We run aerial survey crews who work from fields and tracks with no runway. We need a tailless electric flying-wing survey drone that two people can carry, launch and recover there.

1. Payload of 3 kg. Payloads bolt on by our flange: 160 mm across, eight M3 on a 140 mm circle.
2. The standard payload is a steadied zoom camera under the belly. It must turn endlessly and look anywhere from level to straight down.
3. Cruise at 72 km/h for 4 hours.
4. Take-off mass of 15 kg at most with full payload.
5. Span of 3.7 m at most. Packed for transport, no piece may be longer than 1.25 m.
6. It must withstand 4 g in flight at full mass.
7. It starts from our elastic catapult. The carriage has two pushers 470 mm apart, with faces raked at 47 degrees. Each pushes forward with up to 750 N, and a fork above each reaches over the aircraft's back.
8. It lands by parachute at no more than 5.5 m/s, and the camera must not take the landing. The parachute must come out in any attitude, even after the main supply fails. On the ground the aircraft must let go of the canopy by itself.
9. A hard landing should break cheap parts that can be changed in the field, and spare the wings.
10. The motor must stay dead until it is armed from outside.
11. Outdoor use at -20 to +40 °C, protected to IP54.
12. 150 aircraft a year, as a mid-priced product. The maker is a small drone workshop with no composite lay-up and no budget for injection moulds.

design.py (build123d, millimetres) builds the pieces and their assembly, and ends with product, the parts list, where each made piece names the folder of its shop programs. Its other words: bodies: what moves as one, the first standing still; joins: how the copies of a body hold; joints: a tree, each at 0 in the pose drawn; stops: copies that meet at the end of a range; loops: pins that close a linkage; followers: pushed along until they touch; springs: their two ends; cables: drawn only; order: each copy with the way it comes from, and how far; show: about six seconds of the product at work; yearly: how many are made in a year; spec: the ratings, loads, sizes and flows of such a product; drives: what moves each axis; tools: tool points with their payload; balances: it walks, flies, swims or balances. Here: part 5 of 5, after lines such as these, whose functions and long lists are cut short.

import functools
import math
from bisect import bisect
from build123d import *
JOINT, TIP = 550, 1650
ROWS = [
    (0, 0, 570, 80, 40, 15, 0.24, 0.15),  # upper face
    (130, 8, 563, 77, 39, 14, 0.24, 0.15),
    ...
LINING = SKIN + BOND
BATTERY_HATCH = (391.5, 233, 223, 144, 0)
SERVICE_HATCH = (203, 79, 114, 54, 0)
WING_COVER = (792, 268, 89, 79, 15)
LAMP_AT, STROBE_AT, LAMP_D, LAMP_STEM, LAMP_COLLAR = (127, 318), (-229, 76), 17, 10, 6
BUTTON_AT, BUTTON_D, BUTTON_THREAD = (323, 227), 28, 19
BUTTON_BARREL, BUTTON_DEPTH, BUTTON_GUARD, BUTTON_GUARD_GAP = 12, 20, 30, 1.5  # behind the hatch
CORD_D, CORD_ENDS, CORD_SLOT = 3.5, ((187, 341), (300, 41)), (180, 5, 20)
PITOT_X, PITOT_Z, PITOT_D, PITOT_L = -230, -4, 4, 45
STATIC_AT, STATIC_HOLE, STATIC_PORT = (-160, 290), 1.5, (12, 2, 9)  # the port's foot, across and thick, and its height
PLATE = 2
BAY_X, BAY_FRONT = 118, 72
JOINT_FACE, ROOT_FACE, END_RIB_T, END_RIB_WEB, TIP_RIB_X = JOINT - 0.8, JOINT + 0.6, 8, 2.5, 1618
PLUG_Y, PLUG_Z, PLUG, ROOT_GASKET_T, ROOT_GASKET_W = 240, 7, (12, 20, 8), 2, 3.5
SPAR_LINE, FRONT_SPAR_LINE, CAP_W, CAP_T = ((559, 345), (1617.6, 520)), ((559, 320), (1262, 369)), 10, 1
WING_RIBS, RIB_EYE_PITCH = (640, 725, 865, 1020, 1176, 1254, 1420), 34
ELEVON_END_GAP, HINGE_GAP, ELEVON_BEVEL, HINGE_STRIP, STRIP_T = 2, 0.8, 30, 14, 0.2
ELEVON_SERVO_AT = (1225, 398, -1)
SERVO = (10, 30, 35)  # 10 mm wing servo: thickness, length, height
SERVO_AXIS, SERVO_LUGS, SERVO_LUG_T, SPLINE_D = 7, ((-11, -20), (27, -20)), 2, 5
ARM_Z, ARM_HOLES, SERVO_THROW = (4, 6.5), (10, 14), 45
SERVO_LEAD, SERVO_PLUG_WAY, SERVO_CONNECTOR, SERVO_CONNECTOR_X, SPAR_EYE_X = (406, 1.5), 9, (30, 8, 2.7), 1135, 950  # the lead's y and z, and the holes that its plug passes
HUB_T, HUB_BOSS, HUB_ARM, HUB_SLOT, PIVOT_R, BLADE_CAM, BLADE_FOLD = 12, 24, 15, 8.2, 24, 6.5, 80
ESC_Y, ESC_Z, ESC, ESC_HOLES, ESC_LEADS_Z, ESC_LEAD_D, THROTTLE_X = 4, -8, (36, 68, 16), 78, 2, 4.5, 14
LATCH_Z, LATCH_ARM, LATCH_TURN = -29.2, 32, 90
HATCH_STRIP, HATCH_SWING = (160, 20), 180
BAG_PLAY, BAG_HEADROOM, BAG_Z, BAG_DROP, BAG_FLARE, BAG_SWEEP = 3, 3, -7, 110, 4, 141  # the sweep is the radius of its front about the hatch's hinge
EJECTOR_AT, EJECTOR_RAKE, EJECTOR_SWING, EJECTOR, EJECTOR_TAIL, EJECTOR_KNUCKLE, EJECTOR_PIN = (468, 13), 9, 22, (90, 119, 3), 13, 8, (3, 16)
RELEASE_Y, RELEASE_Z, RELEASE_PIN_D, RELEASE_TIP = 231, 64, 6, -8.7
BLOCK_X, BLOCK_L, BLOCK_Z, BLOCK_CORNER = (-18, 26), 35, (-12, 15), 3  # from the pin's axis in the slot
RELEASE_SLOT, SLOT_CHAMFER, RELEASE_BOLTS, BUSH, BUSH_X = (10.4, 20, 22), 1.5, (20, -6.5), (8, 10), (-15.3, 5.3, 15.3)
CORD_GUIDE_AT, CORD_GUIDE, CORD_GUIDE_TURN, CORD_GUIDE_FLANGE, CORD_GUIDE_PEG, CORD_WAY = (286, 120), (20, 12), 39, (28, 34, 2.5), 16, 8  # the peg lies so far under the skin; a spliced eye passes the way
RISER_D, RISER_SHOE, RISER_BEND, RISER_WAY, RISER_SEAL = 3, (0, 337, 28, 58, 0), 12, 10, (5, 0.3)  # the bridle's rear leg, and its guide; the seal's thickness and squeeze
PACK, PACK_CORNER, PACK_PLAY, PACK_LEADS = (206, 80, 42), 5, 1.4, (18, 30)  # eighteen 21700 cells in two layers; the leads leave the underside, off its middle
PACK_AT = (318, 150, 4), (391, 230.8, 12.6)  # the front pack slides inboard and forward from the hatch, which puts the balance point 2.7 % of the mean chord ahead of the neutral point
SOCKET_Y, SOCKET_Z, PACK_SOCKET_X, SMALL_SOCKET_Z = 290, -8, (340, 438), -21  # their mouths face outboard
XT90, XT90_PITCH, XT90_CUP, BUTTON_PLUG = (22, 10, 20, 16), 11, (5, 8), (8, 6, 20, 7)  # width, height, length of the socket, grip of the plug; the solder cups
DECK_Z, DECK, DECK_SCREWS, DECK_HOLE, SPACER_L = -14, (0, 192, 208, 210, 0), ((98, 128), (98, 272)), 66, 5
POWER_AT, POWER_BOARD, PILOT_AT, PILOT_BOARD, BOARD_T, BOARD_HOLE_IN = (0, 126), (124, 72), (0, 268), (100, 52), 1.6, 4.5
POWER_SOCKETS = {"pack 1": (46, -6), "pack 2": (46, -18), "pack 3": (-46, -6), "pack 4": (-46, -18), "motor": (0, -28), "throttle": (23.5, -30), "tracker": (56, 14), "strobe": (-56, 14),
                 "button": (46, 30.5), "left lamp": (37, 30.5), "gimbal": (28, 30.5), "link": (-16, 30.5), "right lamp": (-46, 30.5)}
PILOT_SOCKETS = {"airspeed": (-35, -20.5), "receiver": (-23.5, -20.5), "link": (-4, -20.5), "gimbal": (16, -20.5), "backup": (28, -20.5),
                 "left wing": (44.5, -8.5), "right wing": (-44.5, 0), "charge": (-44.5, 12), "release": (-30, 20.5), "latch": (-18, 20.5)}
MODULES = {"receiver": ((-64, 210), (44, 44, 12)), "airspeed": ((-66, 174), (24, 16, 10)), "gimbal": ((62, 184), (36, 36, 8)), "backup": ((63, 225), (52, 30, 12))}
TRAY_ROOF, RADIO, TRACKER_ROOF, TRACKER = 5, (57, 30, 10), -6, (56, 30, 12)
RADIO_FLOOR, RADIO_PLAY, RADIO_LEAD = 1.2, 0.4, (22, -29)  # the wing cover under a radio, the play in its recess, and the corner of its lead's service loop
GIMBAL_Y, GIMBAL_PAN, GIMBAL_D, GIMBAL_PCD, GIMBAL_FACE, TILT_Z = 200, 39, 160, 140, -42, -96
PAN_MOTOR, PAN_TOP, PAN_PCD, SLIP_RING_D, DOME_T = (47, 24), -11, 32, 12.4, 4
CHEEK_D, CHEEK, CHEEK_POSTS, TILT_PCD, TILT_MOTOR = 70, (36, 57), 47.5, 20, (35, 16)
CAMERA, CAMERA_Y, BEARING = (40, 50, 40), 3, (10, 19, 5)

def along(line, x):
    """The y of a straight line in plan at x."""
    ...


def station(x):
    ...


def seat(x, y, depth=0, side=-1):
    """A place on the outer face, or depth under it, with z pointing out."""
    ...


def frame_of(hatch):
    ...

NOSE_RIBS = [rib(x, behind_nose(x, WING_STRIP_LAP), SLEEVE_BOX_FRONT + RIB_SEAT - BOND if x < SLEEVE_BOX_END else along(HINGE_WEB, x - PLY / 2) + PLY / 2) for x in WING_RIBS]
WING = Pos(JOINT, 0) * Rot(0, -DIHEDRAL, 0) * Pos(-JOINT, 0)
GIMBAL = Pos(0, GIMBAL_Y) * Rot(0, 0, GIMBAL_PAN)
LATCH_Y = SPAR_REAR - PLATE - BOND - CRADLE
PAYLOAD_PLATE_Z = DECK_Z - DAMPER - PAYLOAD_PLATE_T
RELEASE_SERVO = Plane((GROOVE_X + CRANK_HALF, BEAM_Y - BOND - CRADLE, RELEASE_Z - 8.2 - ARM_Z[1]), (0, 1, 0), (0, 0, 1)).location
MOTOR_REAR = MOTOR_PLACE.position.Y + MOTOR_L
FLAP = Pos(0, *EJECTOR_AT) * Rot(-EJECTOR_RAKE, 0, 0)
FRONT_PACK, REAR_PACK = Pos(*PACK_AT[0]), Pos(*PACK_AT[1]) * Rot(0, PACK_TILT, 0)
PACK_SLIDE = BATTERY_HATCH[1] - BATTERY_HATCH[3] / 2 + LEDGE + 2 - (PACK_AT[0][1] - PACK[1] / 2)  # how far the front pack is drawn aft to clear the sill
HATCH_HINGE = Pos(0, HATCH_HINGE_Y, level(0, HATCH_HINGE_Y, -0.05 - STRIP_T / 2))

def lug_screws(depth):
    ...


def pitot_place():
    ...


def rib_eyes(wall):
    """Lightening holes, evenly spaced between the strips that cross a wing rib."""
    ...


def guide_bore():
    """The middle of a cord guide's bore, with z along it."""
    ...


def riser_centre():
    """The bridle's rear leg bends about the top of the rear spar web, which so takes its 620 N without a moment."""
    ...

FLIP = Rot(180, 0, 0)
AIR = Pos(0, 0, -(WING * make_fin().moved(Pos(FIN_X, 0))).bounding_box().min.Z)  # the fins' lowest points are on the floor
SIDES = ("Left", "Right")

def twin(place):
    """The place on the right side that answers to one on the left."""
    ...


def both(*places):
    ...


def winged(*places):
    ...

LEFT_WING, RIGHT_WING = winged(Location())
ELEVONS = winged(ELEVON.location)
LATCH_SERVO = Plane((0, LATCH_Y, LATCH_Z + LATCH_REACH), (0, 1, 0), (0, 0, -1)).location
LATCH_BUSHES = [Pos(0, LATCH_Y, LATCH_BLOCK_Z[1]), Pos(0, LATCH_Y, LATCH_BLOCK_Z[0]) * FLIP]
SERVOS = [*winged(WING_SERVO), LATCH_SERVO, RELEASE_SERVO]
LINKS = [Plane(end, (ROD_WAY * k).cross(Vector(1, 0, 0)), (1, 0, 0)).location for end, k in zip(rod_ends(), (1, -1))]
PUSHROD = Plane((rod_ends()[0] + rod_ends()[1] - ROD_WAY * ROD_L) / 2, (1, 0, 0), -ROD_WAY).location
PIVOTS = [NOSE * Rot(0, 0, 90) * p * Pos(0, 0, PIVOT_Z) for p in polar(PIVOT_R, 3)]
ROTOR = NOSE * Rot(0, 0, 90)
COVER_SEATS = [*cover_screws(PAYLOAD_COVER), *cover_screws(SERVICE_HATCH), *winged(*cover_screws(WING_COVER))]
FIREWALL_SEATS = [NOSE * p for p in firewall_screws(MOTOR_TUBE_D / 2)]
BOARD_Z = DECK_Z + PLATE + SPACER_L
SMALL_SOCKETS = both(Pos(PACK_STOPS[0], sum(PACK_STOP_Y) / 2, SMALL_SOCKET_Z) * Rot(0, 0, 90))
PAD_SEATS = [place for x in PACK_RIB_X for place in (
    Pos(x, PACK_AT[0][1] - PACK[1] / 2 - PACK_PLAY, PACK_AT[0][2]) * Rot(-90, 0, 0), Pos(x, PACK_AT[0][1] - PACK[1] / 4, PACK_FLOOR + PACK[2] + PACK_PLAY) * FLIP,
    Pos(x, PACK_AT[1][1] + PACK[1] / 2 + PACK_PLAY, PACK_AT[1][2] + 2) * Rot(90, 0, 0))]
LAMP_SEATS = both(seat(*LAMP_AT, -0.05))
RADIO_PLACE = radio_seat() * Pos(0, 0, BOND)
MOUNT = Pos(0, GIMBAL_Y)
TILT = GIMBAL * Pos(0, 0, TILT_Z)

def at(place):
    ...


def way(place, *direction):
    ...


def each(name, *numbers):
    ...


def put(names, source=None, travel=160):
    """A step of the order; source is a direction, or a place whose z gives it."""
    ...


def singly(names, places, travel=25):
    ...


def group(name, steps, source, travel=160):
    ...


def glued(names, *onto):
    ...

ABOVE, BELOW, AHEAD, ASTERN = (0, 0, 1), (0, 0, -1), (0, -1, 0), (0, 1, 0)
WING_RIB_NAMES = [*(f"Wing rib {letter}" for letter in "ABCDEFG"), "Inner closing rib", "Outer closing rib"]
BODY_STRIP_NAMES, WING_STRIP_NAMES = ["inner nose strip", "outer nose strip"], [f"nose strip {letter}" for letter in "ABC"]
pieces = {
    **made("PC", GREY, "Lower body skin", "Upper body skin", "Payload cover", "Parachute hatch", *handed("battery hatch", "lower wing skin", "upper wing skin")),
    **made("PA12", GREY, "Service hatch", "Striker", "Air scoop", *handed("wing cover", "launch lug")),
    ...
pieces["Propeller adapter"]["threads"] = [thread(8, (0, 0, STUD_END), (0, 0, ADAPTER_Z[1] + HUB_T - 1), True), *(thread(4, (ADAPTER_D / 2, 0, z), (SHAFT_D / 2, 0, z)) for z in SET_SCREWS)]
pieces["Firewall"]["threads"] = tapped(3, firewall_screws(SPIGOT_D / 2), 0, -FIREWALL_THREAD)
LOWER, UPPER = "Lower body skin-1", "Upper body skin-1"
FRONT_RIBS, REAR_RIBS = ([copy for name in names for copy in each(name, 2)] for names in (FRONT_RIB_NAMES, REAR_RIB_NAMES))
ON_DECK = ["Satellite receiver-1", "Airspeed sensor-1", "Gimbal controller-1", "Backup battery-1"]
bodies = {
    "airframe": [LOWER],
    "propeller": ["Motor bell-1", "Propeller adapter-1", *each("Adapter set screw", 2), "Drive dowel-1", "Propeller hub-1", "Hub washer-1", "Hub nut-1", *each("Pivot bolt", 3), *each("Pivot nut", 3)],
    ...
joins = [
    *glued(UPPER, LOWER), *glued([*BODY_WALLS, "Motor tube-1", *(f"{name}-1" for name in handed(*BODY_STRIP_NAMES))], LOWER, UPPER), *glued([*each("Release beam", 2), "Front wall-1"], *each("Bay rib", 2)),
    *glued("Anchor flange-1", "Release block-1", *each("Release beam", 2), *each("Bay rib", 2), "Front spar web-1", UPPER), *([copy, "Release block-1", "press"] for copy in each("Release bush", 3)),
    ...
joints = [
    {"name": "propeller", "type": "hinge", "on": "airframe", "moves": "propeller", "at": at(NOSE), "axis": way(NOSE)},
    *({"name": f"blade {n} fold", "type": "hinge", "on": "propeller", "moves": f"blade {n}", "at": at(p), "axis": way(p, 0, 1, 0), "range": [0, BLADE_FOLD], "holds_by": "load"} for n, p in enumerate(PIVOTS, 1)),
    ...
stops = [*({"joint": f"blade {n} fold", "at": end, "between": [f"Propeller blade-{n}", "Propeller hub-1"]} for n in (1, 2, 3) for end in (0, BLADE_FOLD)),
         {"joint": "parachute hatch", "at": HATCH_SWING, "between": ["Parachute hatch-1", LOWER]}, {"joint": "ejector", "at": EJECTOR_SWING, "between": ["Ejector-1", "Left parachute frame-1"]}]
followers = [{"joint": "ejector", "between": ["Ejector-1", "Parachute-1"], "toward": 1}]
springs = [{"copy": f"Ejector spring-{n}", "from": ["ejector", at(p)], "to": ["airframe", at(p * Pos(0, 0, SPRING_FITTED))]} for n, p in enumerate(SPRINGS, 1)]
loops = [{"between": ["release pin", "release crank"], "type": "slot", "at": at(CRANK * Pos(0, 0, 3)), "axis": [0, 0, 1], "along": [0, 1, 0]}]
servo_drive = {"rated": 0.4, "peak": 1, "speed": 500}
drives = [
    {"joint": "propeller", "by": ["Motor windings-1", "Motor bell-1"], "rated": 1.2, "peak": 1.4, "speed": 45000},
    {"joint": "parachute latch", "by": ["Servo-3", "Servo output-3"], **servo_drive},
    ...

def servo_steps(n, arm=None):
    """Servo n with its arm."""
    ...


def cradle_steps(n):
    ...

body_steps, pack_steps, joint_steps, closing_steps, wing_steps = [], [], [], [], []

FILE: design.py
for n, (side, k, wing_place) in enumerate(zip(SIDES, (1, -1), (LEFT_WING, RIGHT_WING)), 1):
    own, pair, low = (lambda name: f"{side} {name}-1"), (lambda name: each(name, 2 * n - 1, 2 * n)), side.lower()
    here = (lambda place: winged(place)[n - 1])
    up, down, out, inward = way(wing_place), way(wing_place, 0, 0, -1), way(wing_place, k, 0, 0), way(wing_place, -k, 0, 0)
    lower, upper, radio_copy = own("lower wing skin"), own("upper wing skin"), ("Radio modem-1", "Video transmitter-1")[n - 1]
    ribs, strips, box = [f"{name}-{n}" for name in WING_RIB_NAMES], [own(name) for name in WING_STRIP_NAMES], own("sleeve box")
    spar_web, front_web, hinge_web, stringer = (f"{name}-{n}" for name in ("Wing spar web", "Front wing web", "Hinge web", "Stringer"))
    beads = {face: {own(f"{face} spar bead"): own(f"{face} spar cap"), own(f"{face} front bead"): own(f"{face} front cap"), own(f"{face} hinge bead"): hinge_web} for face in ("lower", "upper")}
    beads["upper"][own("stringer bead")] = stringer
    pack_ribs, pads = [f"Inner pack rib-{n}", f"Outer pack rib-{n}"], each("Pack pad", *range(6 * n - 5, 6 * n + 1))
    cover_numbers = (5 + 2 * n, 6 + 2 * n)
    cover_places = [COVER_SEATS[m - 1] for m in cover_numbers]
    hinge = ELEVONS[n - 1] * Pos(0, 0, STRIP_T / 2)
    peg_way = way(wing_place * Rot(-math.degrees(math.atan(ROWS[-1][6])), 0, 0), 0, 0, -1)

    bodies |= {
        f"{low} servo arm": [f"Servo output-{n}", f"Servo arm-{n}", f"Servo arm screw-{n}", f"Servo ball stud-{n}"],
        f"{low} pushrod": [f"Pushrod-{n}", *pair("Pushrod nut"), f"Servo ball socket-{n}", f"Horn ball socket-{n}"],
        f"{low} elevon": [own("elevon"), f"Elevon horn-{n}", f"Horn insert-{n}", f"Horn ball stud-{n}"],
    }
    joints += [
        {"name": f"{low} elevon servo", "type": "hinge", "on": "airframe", "moves": f"{low} servo arm", "at": at(SERVOS[n - 1]), "axis": way(wing_place, 1, 0, 0), "range": [-SERVO_THROW, SERVO_THROW]},
        {"name": f"{low} pushrod", "type": "ball", "on": f"{low} servo arm", "moves": f"{low} pushrod", "at": at(here(LINKS[0])), "axis": way(wing_place, 1, 0, 0), "range": {"tilt": [-10, 10], "lean": [-10, 10], "turn": [-55, 55]}},
        {"name": f"{low} elevon", "type": "hinge", "on": "airframe", "moves": f"{low} elevon", "at": at(hinge * Pos(k * 316, 0)), "axis": way(hinge, 1, 0, 0), "range": [-26, 30], "flexes": f"Hinge strip-{n}"},
    ]
    loops.append({"between": [f"{low} pushrod", f"{low} elevon"], "type": "ball", "at": at(here(LINKS[1])), "axis": way(wing_place, 1, 0, 0)})
    drives.append({"joint": f"{low} elevon servo", "by": [f"Servo-{n}", f"Servo output-{n}"], **servo_drive})
    joins += [
        *glued([own(name) for name in ("battery box", "parachute frame", "air outlet", "launch lug", "hatch tape")], LOWER), *glued(own("joint rib"), LOWER, UPPER),
        *glued(own("hatch tape"), own("battery hatch")), *glued(own("battery gasket"), own("battery box")), *glued("Parachute gasket-1", own("parachute frame")),
        *glued(own("battery box"), "Front spar web-1", *pair("Battery socket")), *glued(f"Lamp-{n}", f"Lamp collar-{n}"), *glued(own("inner nose strip"), f"Inner pack rib-{n}"), *glued(own("parachute frame"), UPPER, f"Ejector pin-{n}"),
        *glued(f"Sleeve-{2 * n - 1}", own("joint rib"), *pair("Sleeve block")), *glued([f"Wing socket-{n}", f"Root gasket-{n}"], own("joint rib")), [f"Shear insert-{n}", own("joint rib"), "press"],
        *glued(own("launch post"), LOWER, UPPER, f"Inner lug rib-{n}", f"Outer lug rib-{n}"), *glued(own("cord guide"), UPPER, pack_ribs[0]),
        *glued(pair("Strap rod"), *pack_ribs), *glued(pads[:3], pack_ribs[0]), *glued(pads[3:], pack_ribs[1]),
        *([strap, other, "tie"] for strap in pair("Battery strap") for other in (f"Battery pack-{2 * n}", *pair("Strap rod"))), *([plug, socket, "press"] for plug, socket in zip(pair("Battery plug"), pair("Battery socket"))),
        *glued(upper, lower), *glued([own("root rib"), own("tip rib"), *ribs, *strips], lower, upper), *glued([own("lower spar cap"), own("upper spar cap")], spar_web),
        *glued([own("lower front cap"), own("upper front cap")], front_web, box), *glued(stringer, *ribs[:4]), *(join for face, skin in (("lower", lower), ("upper", upper)) for copy, on in beads[face].items() for join in glued(copy, on, skin)),
        *glued(f"Sleeve-{2 * n}", own("root rib")), *glued(box, f"Sleeve-{2 * n}", own("root rib"), front_web, spar_web, *ribs[:2]), *glued(ribs[2:7], spar_web, hinge_web), *glued(ribs[2:6], front_web), *glued(ribs[-2], hinge_web),
        *glued([f"Incidence pin-{n}", f"Incidence dowel-{n}", f"Wing plug-{n}"], own("root rib")), *glued([own("servo frame"), own("radio tray")], lower),
        *glued(own("cover gasket"), own("radio tray")), *glued(radio_copy, own("wing cover")), *glued(f"Hinge strip-{n}", upper, own("elevon")), *glued(f"Elevon horn-{n}", own("elevon")), [f"Horn insert-{n}", f"Elevon horn-{n}", "press"],
    ]
    body_steps += [
        *(put(own(name), ABOVE) for name in BODY_STRIP_NAMES),
        *group(f"{low} battery box", [put(own("battery box")), put([*pair("Battery socket"), ("Button socket-1", "Charge socket-1")[n - 1]], (k, 0, 0), 32)], ABOVE), put(own("parachute frame"), ABOVE), put(own("air outlet"), ABOVE),
        put(own("launch lug"), BELOW, 60), *singly(pair("Lug washer"), [twin(p) * FLIP if k < 0 else p * FLIP for p in lug_screws(0)]), *singly(pair("Lug screw"), [twin(p) * FLIP if k < 0 else p * FLIP for p in lug_screws(0)]),
    ]
    pack_steps += [put(pair("Strap rod"), way(REAR_PACK if k > 0 else twin(REAR_PACK), k, 0, 0), 130), *singly(pads, [both(p)[n - 1] for p in PAD_SEATS], 10)]
    joint_steps += [
        *group(f"{low} joint rib", [put(own("joint rib")), put(f"Shear insert-{n}", down, 25)], ABOVE), put([f"Sleeve-{2 * n - 1}", f"Wing socket-{n}"], out, 200),
        put(own("launch post"), ABOVE, 50), put(own("cord guide"), (-k, 0, 0), 15),
    ]
    closing_steps += [
        put(own("battery gasket"), BELOW, 40), {"put": [f"Battery pack-{2 * n - 1}"], "path": [[0, PACK_SLIDE, 0], [k * (BATTERY_HATCH[0] - PACK_AT[0][0]), 0, 0], [0, 0, -100]]}, put(f"Battery pack-{2 * n}", BELOW, 100),
        {"put": pair("Battery strap"), "in_place": "threaded"}, {"put": [*pair("Battery plug"), *["Button plug-1"] * (k > 0)], "path": [[k * XT90[2] / 2, 0, 0], [0, 0, -100]]},
        *(group("armed hatch", [put(own("battery hatch")), put(["Arming button-1", "Arming button cap-1"], seat(*BUTTON_AT), 45), *singly(["Button nut-1", "Button guard-1"], [seat(*BUTTON_AT) * FLIP] * 2, 45)], BELOW, 60) if k > 0 else [put(own("battery hatch"), BELOW, 50)]),
        put(own("hatch tape"), BELOW, 30), put(f"Lamp collar-{n}", LAMP_SEATS[n - 1], 20), put(f"Lamp-{n}", LAMP_SEATS[n - 1], 30), put(f"Launcher skid-{n}", BELOW, 20),
    ]
    wing_steps += [
        put(f"Root gasket-{n}", out, 30), put(f"Joiner-{n}", out, 220),
        *group(f"{low} wing", [
            put(lower), *(put(strip, up, 60) for strip in strips), put([own("root rib"), own("tip rib"), own("servo frame"), own("radio tray")], up, 60),
            *group(f"{low} wing frame", [put([spar_web, front_web, hinge_web]), put(ribs[2:], up, 40), put(box, up, 50), put(ribs[:2], up, 50), put([own("upper spar cap"), own("upper front cap"), stringer], up, 40),
                                         put([own("lower spar cap"), own("lower front cap")], down, 40), put(beads["upper"], up, 40), put(beads["lower"], down, 40)], up, 60),
            put([f"Sleeve-{2 * n}", f"Incidence pin-{n}", f"Wing plug-{n}"], inward, 200), put([f"Incidence dowel-{n}", f"Servo connector-{n}"], up, 30), put(upper, up, 60),
            *group(f"{low} elevon", [put(f"Elevon horn-{n}"), put(f"Horn insert-{n}", out, 10), put(own("elevon"), [-v for v in peg_way], 20)], ASTERN, 80), put(f"Hinge strip-{n}", up, 10),
            *group(f"{low} servo", servo_steps(n, f"Servo arm-{n}"), down, 40), put(pair("Servo screw"), down, 25),
            *group(f"{low} linkage", [put(f"Pushrod-{n}"), *singly(pair("Pushrod nut"), [here(PUSHROD), here(PUSHROD) * FLIP], 12), put([f"Servo ball socket-{n}", f"Servo ball stud-{n}"], here(PUSHROD), 12), put([f"Horn ball socket-{n}", f"Horn ball stud-{n}"], here(PUSHROD) * FLIP, 12)], out, 10),
            *singly(each("Cover insert", *cover_numbers), cover_places), put(own("cover gasket"), down, 40),
            *group(f"{low} wing cover", [put(own("wing cover")), put(radio_copy, here(RADIO_PLACE), 20)], down, 30), *singly(each("Cover screw", *cover_numbers), cover_places),
            put(own("fin bracket"), down, 30), put(pair("Bracket screw"), down, 25), put(f"Fin-{n}", down, 30), put(pair("Fin screw"), out, 20), put(pair("Fin nut"), inward, 10),
        ], out, 220),
        put(f"Shear screw-{n}", up, 45),
    ]

TILT_OUT, TILT_IN = way(TILT, 1, 0, 0), way(TILT, -1, 0, 0)
order = [
    put(LOWER), *body_steps, put(["Payload frame-1", "Tracker tray-1", "Pitot socket-1", "Static port-1"], ABOVE), put("Airspeed tube-1", AHEAD, 60),
    *group("body frame", [
        put("Front spar web-1"), put(each("Sleeve block", 4), ASTERN, 20), *group("latch block", [put("Latch block-1"), *singly(each("Latch bush", 2), LATCH_BUSHES, 15)], ASTERN, 20),
        put("Rear spar web-1", ASTERN, 20), put(FRONT_RIBS[2:], AHEAD, 20), *pack_steps, put(REAR_RIBS[2:], ASTERN, 20),
        *group("parachute walls", [put("Rear wall-1"), put("Parachute rib-1", (1, 0, 0), 20), put("Parachute rib-2", (-1, 0, 0), 20)], ASTERN, 20),
        *group("release frame", [
            put("Release block-1"), put("Release bush-1", (-1, 0, 0), 20), put("Release bush-2", (1, 0, 0), 30), put("Release bush-3", (1, 0, 0), 20), put("Release pin-1", (1, 0, 0), 40),
            put("Release beam-1", ASTERN, 30), put(each("Release bolt", 2), ASTERN, 15),
            *group("release servo", [*servo_steps(4, "Servo arm-3"), put("Crank sleeve-1", ABOVE, 10), put("Crank screw-1", ABOVE, 10), *cradle_steps(4)], BELOW, 60),
            put("Release beam-2", AHEAD, 30), put(each("Release bolt", 3, 4), AHEAD, 15), *group("keels", [put("Front wall-1"), put(each("Keel", 2), ABOVE, 110)], AHEAD, 20),
            put("Bay rib-1", (1, 0, 0), 20), put("Bay rib-2", (-1, 0, 0), 20), put("Anchor flange-1", ABOVE, 40)], AHEAD, 20),
        put("Motor tube-1", AHEAD, 110)], ABOVE),
    *joint_steps, put("Latch shaft-1", ABOVE, 100), *group("latch servo", [*servo_steps(3), *cradle_steps(3)], ABOVE), put(UPPER, ABOVE),
    put(["Riser guide-1", "Air scoop-1"], ABOVE, 25), put("Riser seal-1", ABOVE, 25),
    *group("drive", [
        put("Firewall-1"), put(["Motor base-1", "Motor windings-1", "Motor bell-1"], ASTERN, 50), put(each("Motor screw", 4), AHEAD, 30),
        *group("controller", [put("Controller tray-1"), put(each("Tray insert", 2), ABOVE, 15), put("Speed controller-1", ABOVE, 40), put(each("Controller screw", 2), ABOVE, 25)], ASTERN, 20),
        put(each("Tray screw", 2), ASTERN, 20), put("Air filter-1", ASTERN, 20)], AHEAD, 200),
    *singly(each("Firewall screw", 4), FIREWALL_SEATS, 15),
    *singly(each("Cover insert", 6), COVER_SEATS), put(each("Deck insert", 4), BELOW, 50),
    *group("deck", [
        put("Deck-1"), put([*ON_DECK, *each("Board spacer", 8)], ABOVE, 30), put(each("Damper", 4), BELOW, 20), put(each("Damper washer", 4), ABOVE, 20), put(each("Damper screw", 4), ABOVE, 20), put(["Power board-1", "Autopilot board-1"], ABOVE, 30),
        put(each("Board screw", 8), ABOVE, 25), put(each("Board nut", 8), BELOW, 15), *group("payload plate", [put("Payload plate-1"), put(each("Flange nut", 8), ABOVE, 10)], BELOW, 20),
        put(each("Damper washer", 5, 6, 7, 8), BELOW, 15), put(each("Damper screw", 5, 6, 7, 8), BELOW, 15), {"put": each("Safety tie", 4), "in_place": "threaded"}], BELOW, 80),
    put(each("Deck screw", 4), BELOW, 50),
    *group("gimbal", [
        put("Gimbal yoke-1"), put(["Pan stator-1", "Pan rotor-1"], ABOVE, 30), put(each("Pan rotor screw", 4), BELOW, 20),
        *group("camera ball", [
            put("Ball motor half-1"), put(["Tilt stator-1", "Tilt rotor-1"], TILT_OUT, 20), put(each("Tilt rotor screw", 4), TILT_IN, 40), put(["Camera-1", "Camera window-1"], TILT_IN, 50), put("Ball bearing half-1", TILT_IN, 50),
            put(each("Ball half screw", 3), TILT_IN, 45), put(["Bearing inner ring-1", "Bearing outer ring-1"], TILT_IN, 15), put("Trunnion-1", TILT_IN, 25),
            put("Gimbal arm-1", TILT_OUT, 30), put("Gimbal arm-2", TILT_IN, 30), put(each("Cheek screw", 4), TILT_OUT, 20), put(each("Cheek screw", 5, 6, 7, 8), TILT_IN, 20)], BELOW, 30),
        put(each("Yoke screw", 4), ABOVE, 20), put("Gimbal base-1", ABOVE, 50), put(each("Pan stator screw", 4), ABOVE, 20), put(["Slip ring case-1", "Slip ring rotor-1"], ABOVE, 40), put("Gimbal gasket-1", ABOVE, 50)], BELOW, 70),
    put(each("Flange screw", 8), BELOW, 20), put(["Payload gasket-1", "Service gasket-1", "Parachute gasket-1", "Tracker-1"], BELOW, 160), put(["Payload cover-1", "Service hatch-1"], BELOW, 160), *singly(each("Cover screw", 6), COVER_SEATS),
    put(each("Ejector spring", 2), FLAP * FLIP, 20), put("Ejector-1", FLAP * FLIP, 20), put("Ejector pin-1", (1, 0, 0), 18), put("Ejector pin-2", (-1, 0, 0), 18),
    put("Parachute-1", BELOW, 110), {"group": "parachute hatch", "steps": [put("Parachute hatch-1"), put("Hatch frame-1", ABOVE, 30), put("Striker-1", BELOW, 20), put("Striker facing-1", BELOW, 10)]},
    put("@parachute hatch", BELOW, 50) | {"turn": {"at": at(HATCH_HINGE), "axis": [1, 0, 0], "angle": 120}}, put("Rub strip-1", BELOW, 20),
    put("Latch arm-1", BELOW, 20), put("Servo arm screw-3", BELOW, 20), put("Hatch hinge strip-1", BELOW, 20), put("Lamp-3", seat(*STROBE_AT), 30),
    *closing_steps, *wing_steps,
    *group("adapter", [put("Propeller adapter-1"), put("Drive dowel-1", AHEAD, 45)], AHEAD, 40), put(each("Adapter set screw", 2), way(ROTOR, 1, 0, 0), 15),
    *group("propeller", [put("Propeller hub-1"), *(step for n, p in enumerate(PIVOTS, 1) for step in (put(f"Propeller blade-{n}", way(p, 1, 0, 0), 20), put(f"Pivot bolt-{n}", way(p, 0, -1, 0), 25), put(f"Pivot nut-{n}", way(p, 0, 1, 0), 10)))], AHEAD, 45),
    put("Hub washer-1", AHEAD, 30), put("Hub nut-1", AHEAD, 30),
]


def cable(d, finish, corners, place=Location(), body="airframe", bend=3.3):
    """A sheathed cable with all its cores: straight runs between corners, each rounded to bend diameters"""
    points = [(AIR * place * Pos(*p)).position for p in corners]
    ways = [(b - a).normalized() for a, b in zip(points, points[1:])]
    through = [(points[0], ways[0])]
    for p, a, b in zip(points[1:], ways, ways[1:]):
        reach = bend * d * math.tan(math.radians(a.get_angle(b)) / 2)
        middle = p + (b - a).normalized() * (math.hypot(reach, bend * d) - bend * d)
        through += [(p - a * reach, a), *([(middle, (a + b).normalized())] if reach > d else []), (p + b * reach, b)]
    return {"d": d, "finish": finish, "through": [[body, list(p), list(v)] for p, v in [*through, (points[-1], ways[-1])]]}


def wires(d, finishes, corners, *where, row=(1, 0, 0), pitch=2, bend=None, first=None):
    """Single wires that run side by side, and spread at their end to a row of pins; first: the step from pin to pin at their start"""
    points, side, mitres = [Vector(*p) for p in corners[::-1]], Vector(row), []
    ways = [(b - a).normalized() for a, b in zip(points, points[1:])]
    for a, b in zip(ways, [*ways[1:], ways[-1]]):
        lean = side.dot(b) / (1 + a.dot(b))
        mitres.append((side - a * lean) * (d + 0.2))
        side -= (a + b) * lean
    steps = [Vector(row) * pitch, *mitres[:-1], Vector(first) * math.copysign(1, side.dot(Vector(first))) if first else mitres[-1]]
    return [cable(d, finish, [p + step * (k - (len(finishes) - 1) / 2) for p, step in zip(points, steps)], *where, bend=bend or 2.6 * len(finishes)) for k, finish in enumerate(finishes)]

def drop(socket, z, sockets=POWER_SOCKETS, centre=POWER_AT):
    """The last two corners of a cable that comes down from z into a board's socket."""
    x, y = (a + b for a, b in zip(centre, sockets[socket]))
    return [(x, y, z), (x, y, BOARD_Z + BOARD_T)]


def pilot(socket, z):
    return drop(socket, z, PILOT_SOCKETS, PILOT_AT)


def bight(corner, ending):
    """A service loop over the deck, which lets it down 100 mm, to be plugged: up from a corner, and down by the ending's two corners."""
    return [corner, (*corner[:2], ending[0][2]), *ending]


def off(name, dx, dy, z):
    """The first two corners of a cable that rises to z from a module on the deck."""
    (x, y), size = MODULES[name]
    return [(x + dx, y + dy, DECK_Z + PLATE + size[2]), (x + dx, y + dy, z)]


def sided(k, corners):
    return [(k * x, y, z) for x, y, z in corners]


def cord(d, points):
    """A leg of the bridle, from the parachute's bag; a stow loop on the bag keeps it taut, and holds the rest of its 1.2 m."""
    points = [(AIR * Pos(p)).position for p in points]
    ways = [(b - a).normalized() for a, b in zip(points, points[1:])]
    return {"d": d, "finish": "black fabric", "through": [["airframe" if i else "parachute", list(p), list((a + b).normalized())] for i, (p, a, b) in enumerate(zip(points, [ways[0], *ways], [*ways, ways[-1]]))]}


def spliced_eye(d, x, turn):
    """Down the release block's slot, round the pin and up again; turn is 1 from ahead and -1 from astern."""
    r = (RELEASE_PIN_D + d) / 2 + 0.2
    return [Vector(x, RELEASE_Y - turn * r * math.cos(a), RELEASE_Z - r * math.sin(a)) for a in (i * math.pi / 4 for i in range(5))]


def front_leg(k):
    """Along the belly, round the leading edge on its saddle, and through its guide over the back to the release pin."""
    (x0, y0), (x1, _), (gx, gy) = *CORD_ENDS, CORD_GUIDE_AT
    lead, stand, x, top = station(x1)[0], -CORD_D / 2 - 0.2, (RISER_D + CORD_D) / 2 + 0.1, RELEASE_Z + BLOCK_Z[1]
    belly = [seat(x1 + (x0 - x1) * t * t, lead + (y0 - lead) * t * t, stand).position for t in (0.97, 0.9, 0.8, 0.7, 0.6, 0.5, 0.4, 0.3, 0.22, 0.15, 0.1, 0.05)]
    nose = [seat(x1 + (gx - x1) * t**3, lead + (gy - lead) * t * t, stand, 1).position for t in (0.1, 0.2, 0.32, 0.45, 0.6, 0.75, 0.88)]
    back = [seat(gx * (1 - t), gy + (RELEASE_Y - 4 - gy) * t + 3, stand, 1).position for t in (0.06, 0.15, 0.3, 0.45, 0.6, 0.75, 0.85)]
    mouth = lambda y: [Vector(x + 7, y - 2, top - stand), Vector(x + 1.2, y, top + 0.8), Vector(x - 0.1, y, top - 2.5)]
    eye = spliced_eye(CORD_D, x, 1)
    points = [Vector(CORD_SLOT[0] - 1, y0 + 20, BAG_Z), Vector(CORD_SLOT[0] - 0.5, y0 + 20, -17), seat(CORD_SLOT[0], y0 + 15, 1).position, seat(CORD_SLOT[0] + 1, y0 + 3, stand).position, *belly, Vector(x1, lead + stand, 0),
              *nose, (guide_bore() * Pos(-2, 0)).position, *back, Vector(BLOCK_X[1], eye[0].Y - 8, top - stand), *mouth(eye[0].Y), *eye, *mouth(eye[-1].Y)[::-1], Vector(BLOCK_X[1], eye[0].Y - 5, top - stand)]
    return cord(CORD_D, [Vector(k * p.X, p.Y, p.Z) for p in points])


def rear_leg():
    """Up through the parachute's bay, over its guide and forward to the release pin"""
    r, top, end = RISER_BEND + RISER_D / 2 + 0.1, RELEASE_Z + BLOCK_Z[1] + RISER_D / 2 + 0.1, RELEASE_Y + RELEASE_SLOT[1] / 2
    bend = [riser_centre() + Vector(0, r * math.cos(a), r * math.sin(a)) for a in (math.radians(28 * i) for i in range(4))]
    return cord(RISER_D, [(FLAP * Pos(0, CORD_WAY - EJECTOR[1], -EJECTOR[2] / 2)).position, bend[0] - Vector(0, 0, 8), *bend, Vector(0, end + 10, top), Vector(0, end + 1, top), Vector(0, end - 2.5, top - 4),
                          *spliced_eye(RISER_D, 0, -1), Vector(0, RELEASE_Y - 1, top - 3), Vector(0, end, top + RISER_D), Vector(0, end + 18, top + 1)])


# Rails
#   22.2 V, 50 A, limited to 60 A by the speed controller: four packs in parallel -> XT90 plugs -> power board, shunt, arming switch -> XT90 motor lead -> speed controller (80 A)
#   12 V, 2 A: converter on the power board -> gimbal controller and camera; video transmitter, switched off on the ground but for a short check; a fuse each
#   6 V, 5 A: converter on the power board -> link -> autopilot -> each elevon servo through its own fuse
#   Parachute rail: latch and release servos alone, fed through diodes from the 6 V rail and from the 4.8 V backup battery, whose switch holds itself in until the autopilot lets it go after landing
#   Backup battery: 32 mA of charge from the 12 V rail, or a ground charger at the socket behind the right battery hatch; the autopilot reads it under a test load before each flight
#   5 V, 3 A: converter on the power board -> autopilot (3.3 V made there), receiver and air data module, which the backup battery takes over only when this rail fails; modem, tracker and lamps through fuses
# Motors, sensors and the stop
#   Propeller motor: speed controller, three phase wires from the motor's fixed back; it brakes the motor; throttle from the autopilot by link and throttle lead
#   Elevon servos (own driver and potentiometer): autopilot timer outputs, wing harness, root plug, servo connector
#   Latch and release servos (the same): autopilot timer outputs, a lead each
#   Pan motor and encoder: gimbal controller, lead through the dome; tilt motor, encoder and camera: gimbal controller, slip ring, a lead down each arm
#   Satellite receiver and compass, air data module (a pitot and a static hose), gimbal controller: autopilot serial ports and I2C, a lead each; modem and video transmitter: wing harness
#   Arming button: plugged in at its hatch; it feeds the gates of the power board's switch from the packs, and so cuts the motor's supply; the autopilot reads its state
SIGNAL, PAIR, SERVO_WIRES, PHASES = "grey rubber", ("red rubber", "black rubber"), ("orange plastic", "red plastic", "brown plastic"), ("red rubber", "black rubber", "yellow rubber")
XT60_PITCH, UNDER_YOKE, ESC_FRONT, ESC_REAR = 7.2, GIMBAL_FACE - 2.5, ESC_Y - ESC[1] / 2, ESC_Y + ESC[1] / 2
BUTTON_LEAD, SMALL_MOUTH = (seat(*BUTTON_AT) * Pos(0, 1 - BUTTON_THREAD / 2, 4 - BUTTON_DEPTH)).position, SMALL_SOCKETS[0].position
SMALL_LEADS = [SMALL_MOUTH - Vector(BUTTON_PLUG[2] + run, 0, 0) for run in (0, 14)]
hose_end = lambda dx, dy, z: off("airspeed", dx, dy, z)[::-1]
cables = [
    *(cable(ESC_LEAD_D, colour, [(x, ESC_REAR, ESC_LEADS_Z), (x, BAY_FRONT + 3, ESC_LEADS_Z), (x, BAY_FRONT + 3, 56), (x, 109, 56), *((x, y, z) for _, y, z in drop("motor", 20))], bend=3.1) for x, colour in zip((-XT90_PITCH / 2, XT90_PITCH / 2), PAIR[::-1])),
    *wires(1.6, SERVO_WIRES[::2], [(THROTTLE_X, ESC_REAR, ESC_LEADS_Z), *bight((THROTTLE_X, BAY_FRONT + 4, ESC_LEADS_Z), drop("throttle", 54))], bend=4.5),
    *(cable(4, colour, [(6 * k, MOTOR_REAR, 10), (6 * k, MOTOR_REAR + 7, 10), (6 * k, ESC_FRONT - 7, 4), (6 * k, ESC_FRONT, 4)]) for k, colour in enumerate(PHASES, -1)),
    cable(4, SIGNAL, [*drop("link", 9)[::-1], (-16, 222, 9), *pilot("link", 9)]),
    *wires(1.2, PAIR, [SMALL_MOUTH + Vector(BUTTON_PLUG[3], 0, 0), SMALL_MOUTH + Vector(BUTTON_PLUG[3] + 12, 0, 0), (312, 284, -21), (332, 274, -20), (BUTTON_LEAD.X, 256, BUTTON_LEAD.Z), BUTTON_LEAD], bend=3.6),
    *wires(1.2, PAIR, [*SMALL_LEADS, (222, 262, -6), (190, 250, -6), (150, 192, 3), *bight((98, 188, 6), drop("button", 52))]),
    *wires(1.2, PAIR, sided(-1, [*SMALL_LEADS, (222, 262, -6), (150, 268, -8), (132, 272, 6)]) + bight((-90, 272, 6), pilot("charge", 48))),
    *wires(1.1, PAIR, [(SERVICE_HATCH[0] - TRACKER[0] / 2, SERVICE_HATCH[1] + 10, TRACKER_ROOF - 6), (134, SERVICE_HATCH[1] + 10, TRACKER_ROOF - 6), (134, 140, 6), *bight((100, 140, 6), drop("tracker", 50))], row=ASTERN),
    *wires(1.1, PAIR, [seat(*STROBE_AT, 12).position, seat(*STROBE_AT, 20).position, (-200, 106, -10), (-140, 140, 6), *bight((-100, 140, 6), drop("strobe", 50))], row=ASTERN),
    cable(PITOT_D, "clear", [(pitot_place() * Pos(0, 0, PITOT_L)).position, (PITOT_X, 96, PITOT_Z), (-190, 118, 0), (-150, 178, 4), *bight((-102, 178, 4), hose_end(-6, -3, 56))]),
    cable(PITOT_D, "clear", [(seat(*STATIC_AT, LINING + STATIC_PORT[2])).position, seat(*STATIC_AT, 32).position, (-150, 196, 8), *bight((-102, 194, 8), hose_end(-1, 4, 60))]),
    cable(2, SIGNAL, [*off("airspeed", 8, 0, 6), (-35, 195, 6), *pilot("airspeed", 6)]),
    cable(2, SIGNAL, [*off("receiver", 12, 12, 8), *pilot("receiver", 8)]),
    *wires(1.1, PAIR, [*off("backup", -18, 7, 8), *pilot("backup", 8)]),
    *wires(1.1, PAIR, [*off("gimbal", -10, -12, 6), *drop("gimbal", 6)]),
    cable(2, SIGNAL, [*off("gimbal", -10, 12, 5), *pilot("gimbal", 5)]),
    cable(2.5, SIGNAL, [*off("gimbal", -13, -4, 6), (PAN_PCD / 2 + 3, GIMBAL_Y, 6), (PAN_PCD / 2 + 3, GIMBAL_Y, PAN_TOP)]),
    cable(3, SIGNAL, [*off("gimbal", -6, 4, 12), (0, GIMBAL_Y, 12), (0, GIMBAL_Y, PAN_TOP + DOME_T + 2)]),
    *wires(0.6, (*PHASES, SIGNAL), [(1.2, 0, GIMBAL_FACE + 4), (1.2, 0, UNDER_YOKE), (45, 0, UNDER_YOKE), (45, 0, TILT_Z + TILT_MOTOR[0] / 2)], GIMBAL, "gimbal yoke", row=ASTERN),
    *wires(1, SERVO_WIRES, [(-SERVO_AXIS, LATCH_Y, LATCH_SERVO.position.Z + 26), (-28, LATCH_Y, LATCH_SERVO.position.Z + 26), *bight((-33, 302, 22), pilot("latch", 54))]),
    *wires(1, SERVO_WIRES, [(x, RELEASE_SERVO.position.Y, z) for x, z in ((RELEASE_SERVO.position.X - SERVO[1] + SERVO_AXIS, 17), (-38, 17), (-54, 7))] + bight((-54, 258, 7), pilot("release", 56))),
    cable(1.5, PAIR[1], [(-1, 0, GIMBAL_FACE + 4), (-1, 0, UNDER_YOKE), (-44, 0, UNDER_YOKE), (-44, 0, TILT_Z + 29), (-52.5, 0, TILT_Z + 18), (-52.5, 0, TILT_Z), (-30, 0, TILT_Z)], GIMBAL, "gimbal yoke"),
]
cables[-1]["through"].append(["camera ball", at(TILT * Pos(-CAMERA[0] / 2, 0)), way(TILT, 1, 0, 0)])
# The bridle has three legs of Dyneema. All run from the back round to the belly's side, two ahead of the balance point and one behind it, so the aircraft
# hangs belly up and lands on its back, with camera and fins uppermost. The release pin frees their three spliced eyes, which draw out through the guides
cables.append(rear_leg())
for n, (side, k, wing_place) in enumerate(zip(("left", "right"), (1, -1), (LEFT_WING, RIGHT_WING))):
    front, rear = ((place * Pos(turn * PACK_LEADS[0], turn * PACK_LEADS[1], -PACK[2] / 2)).position for place, turn in ((FRONT_PACK, 1), (REAR_PACK, -1)))
    plugs, cups = ([[(x + end + run, SOCKET_Y, SOCKET_Z) for run in runs] for x in PACK_SOCKET_X] for end, runs in ((XT90[3], (21, 0)), (-XT90[2] - XT90_CUP[1], (0, -20))))
    eye_at = lambda rib_number, eye_number: (lambda s, z, _: (WING_RIBS[rib_number], NOSE_RIBS[rib_number][0][1] + s, z))(*rib_eyes(NOSE_RIBS[rib_number])[eye_number])
    to_radio = [*((frame_of(WING_COVER) * Pos(x, -12, TRAY_ROOF - 4)).position for x in (-54, -37)),  # it runs round the radio to its plug, so that the cover can be lowered and unplugged
                *((RADIO_PLACE * Pos(x, y, RADIO[2] / 2)).position for x, y in ((-RADIO_LEAD[0], RADIO_LEAD[1]), RADIO_LEAD, (RADIO_LEAD[0], -RADIO[1] / 2)))]
    socket_back, lamp_back = (WING * Pos(JOINT_FACE - PLUG[0], PLUG_Y, PLUG_Z)).position, seat(*LAMP_AT, 12 - LAMP_COLLAR).position
    spar_eye_y, connector = along(FRONT_SPAR_LINE, SPAR_EYE_X), [(SERVO_CONNECTOR_X + end * SERVO_CONNECTOR[0] / 2, *SERVO_LEAD) for end in (-1, 1)]
    cables += [
        *wires(3.4, PAIR, sided(k, [front, (front.X + 6, front.Y + 5, -27), (356, 216, -25), (379, 256, -19), *plugs[0]]), row=ASTERN, pitch=XT90_PITCH, bend=3.7),
        *wires(3.4, PAIR, sided(k, [rear, (rear.X + 2, rear.Y + 2, -21), (440, 222, -18), (475, 268, -14.8), *plugs[1]]), row=ASTERN, pitch=XT90_PITCH, bend=3.7),
        *wires(3.4, PAIR, sided(k, [*cups[0], (250, 280, 8), (195, 268, 11), (150, 130, 16)]) + bight((98 * k, 128, 16), drop(f"pack {2 * n + 1}", 58)), pitch=XT60_PITCH, bend=4, first=(0, XT90_PITCH, 0)),
        *wires(3.4, PAIR, sided(k, [*cups[1], (372, 293, 12), (285, 293, 12), (200, 268, 21), (160, 114, 16)]) + bight((98 * k, 112, 16), drop(f"pack {2 * n + 2}", 58)), pitch=XT60_PITCH, bend=4, first=(0, XT90_PITCH, 0)),
        cable(4, SIGNAL, sided(k, [socket_back, (511, PLUG_Y, socket_back.Z), (511, 297, 8), (425, 297, 16), (400, 297, 16), (320, 296, 34), (280, 296, 34), (200, 276, 30), (150, 280, 16)]) + bight((98 * k, 280, 16), pilot(f"{side} wing", 54))),
        *wires(1.1, PAIR, sided(k, [lamp_back, (*tuple(lamp_back)[:2], 4), (92, 320, 4)]) + bight((92 * k, 222, 4), drop(f"{side} lamp", 44))),
        *wires(1, SERVO_WIRES, sided(k, [(ROOT_FACE + PLUG[0], PLUG_Y + 4, PLUG_Z), (590, PLUG_Y + 4, PLUG_Z), eye_at(0, -1), eye_at(1, -1), (760, 296, 11), (840, 312, 10), eye_at(2, 1), (SPAR_EYE_X - 8, spar_eye_y - 14, 5), (SPAR_EYE_X + 8, spar_eye_y + 14, 5), eye_at(3, -1),
                                         (1050, 424, 3), (1065, 370, 3), (1100, 372, 3), (1095, *SERVO_LEAD), connector[0]]), wing_place, row=ASTERN, pitch=1.2),
        *wires(1, SERVO_WIRES, sided(k, [connector[1], (ELEVON_SERVO_AT[0] - SERVO[2], *SERVO_LEAD)]), wing_place, row=ASTERN, pitch=1.2),
        cable(2.5, SIGNAL, sided(k, [(ROOT_FACE + PLUG[0], PLUG_Y - 4, PLUG_Z), (590, PLUG_Y - 4, PLUG_Z), eye_at(0, 1), eye_at(1, 1), *to_radio]), wing_place),
        front_leg(k),
    ]

# It is laid out for 4 g in flight, 750 N on each launch lug and a parachute shock of 1 kN; it cruises on 300 W, with the elevons some 10 degrees up
product = {
    "name": "Flying-wing fixed-wing survey drone (UAV)",
    "yearly": 150,
    "balances": True,
    "pieces": pieces, "bodies": bodies, "joins": joins, "joints": joints, "stops": stops, "loops": loops, "followers": followers, "springs": springs, "drives": drives, "order": order, "cables": cables,
    "tools": [{"on": "Payload plate-1", "at": at(MOUNT * Pos(0, 0, PAYLOAD_PLATE_Z)), "payload_kg": 3}],
    "spec": {"size": [2 * TIP, None, None], "grams": 13900, "volts": 22.2, "watts": 300, "run_hours": 4, "ip": 54, "use": "aircraft, outdoor", "celsius": [-20, 40], "rpm": 7500},
    "show": [
        {"move": {"propeller": 720, "left elevon servo": 40, "right elevon servo": 40, "gimbal pan": -90, "gimbal tilt": 45}, "seconds": 1.5},
        {"move": {"propeller": 1800, "left elevon servo": -40, "right elevon servo": 40, "gimbal pan": 90, "gimbal tilt": 90}, "seconds": 1.5},
        {"move": {"propeller": 2520, "left elevon servo": 0, "right elevon servo": 0, "gimbal pan": 0, "gimbal tilt": 0}, "seconds": 1.2},
        {"move": {"blade 1 fold": BLADE_FOLD, "blade 2 fold": BLADE_FOLD, "blade 3 fold": BLADE_FOLD, "parachute latch": LATCH_TURN}, "seconds": 0.8},
        {"move": {"parachute hatch": HATCH_SWING}, "seconds": 0.6},
        {"move": {"parachute": BAG_DROP}, "seconds": 0.4},
        {"move": {"line release": 2 * SERVO_THROW}, "seconds": 0.5},
    ],
}
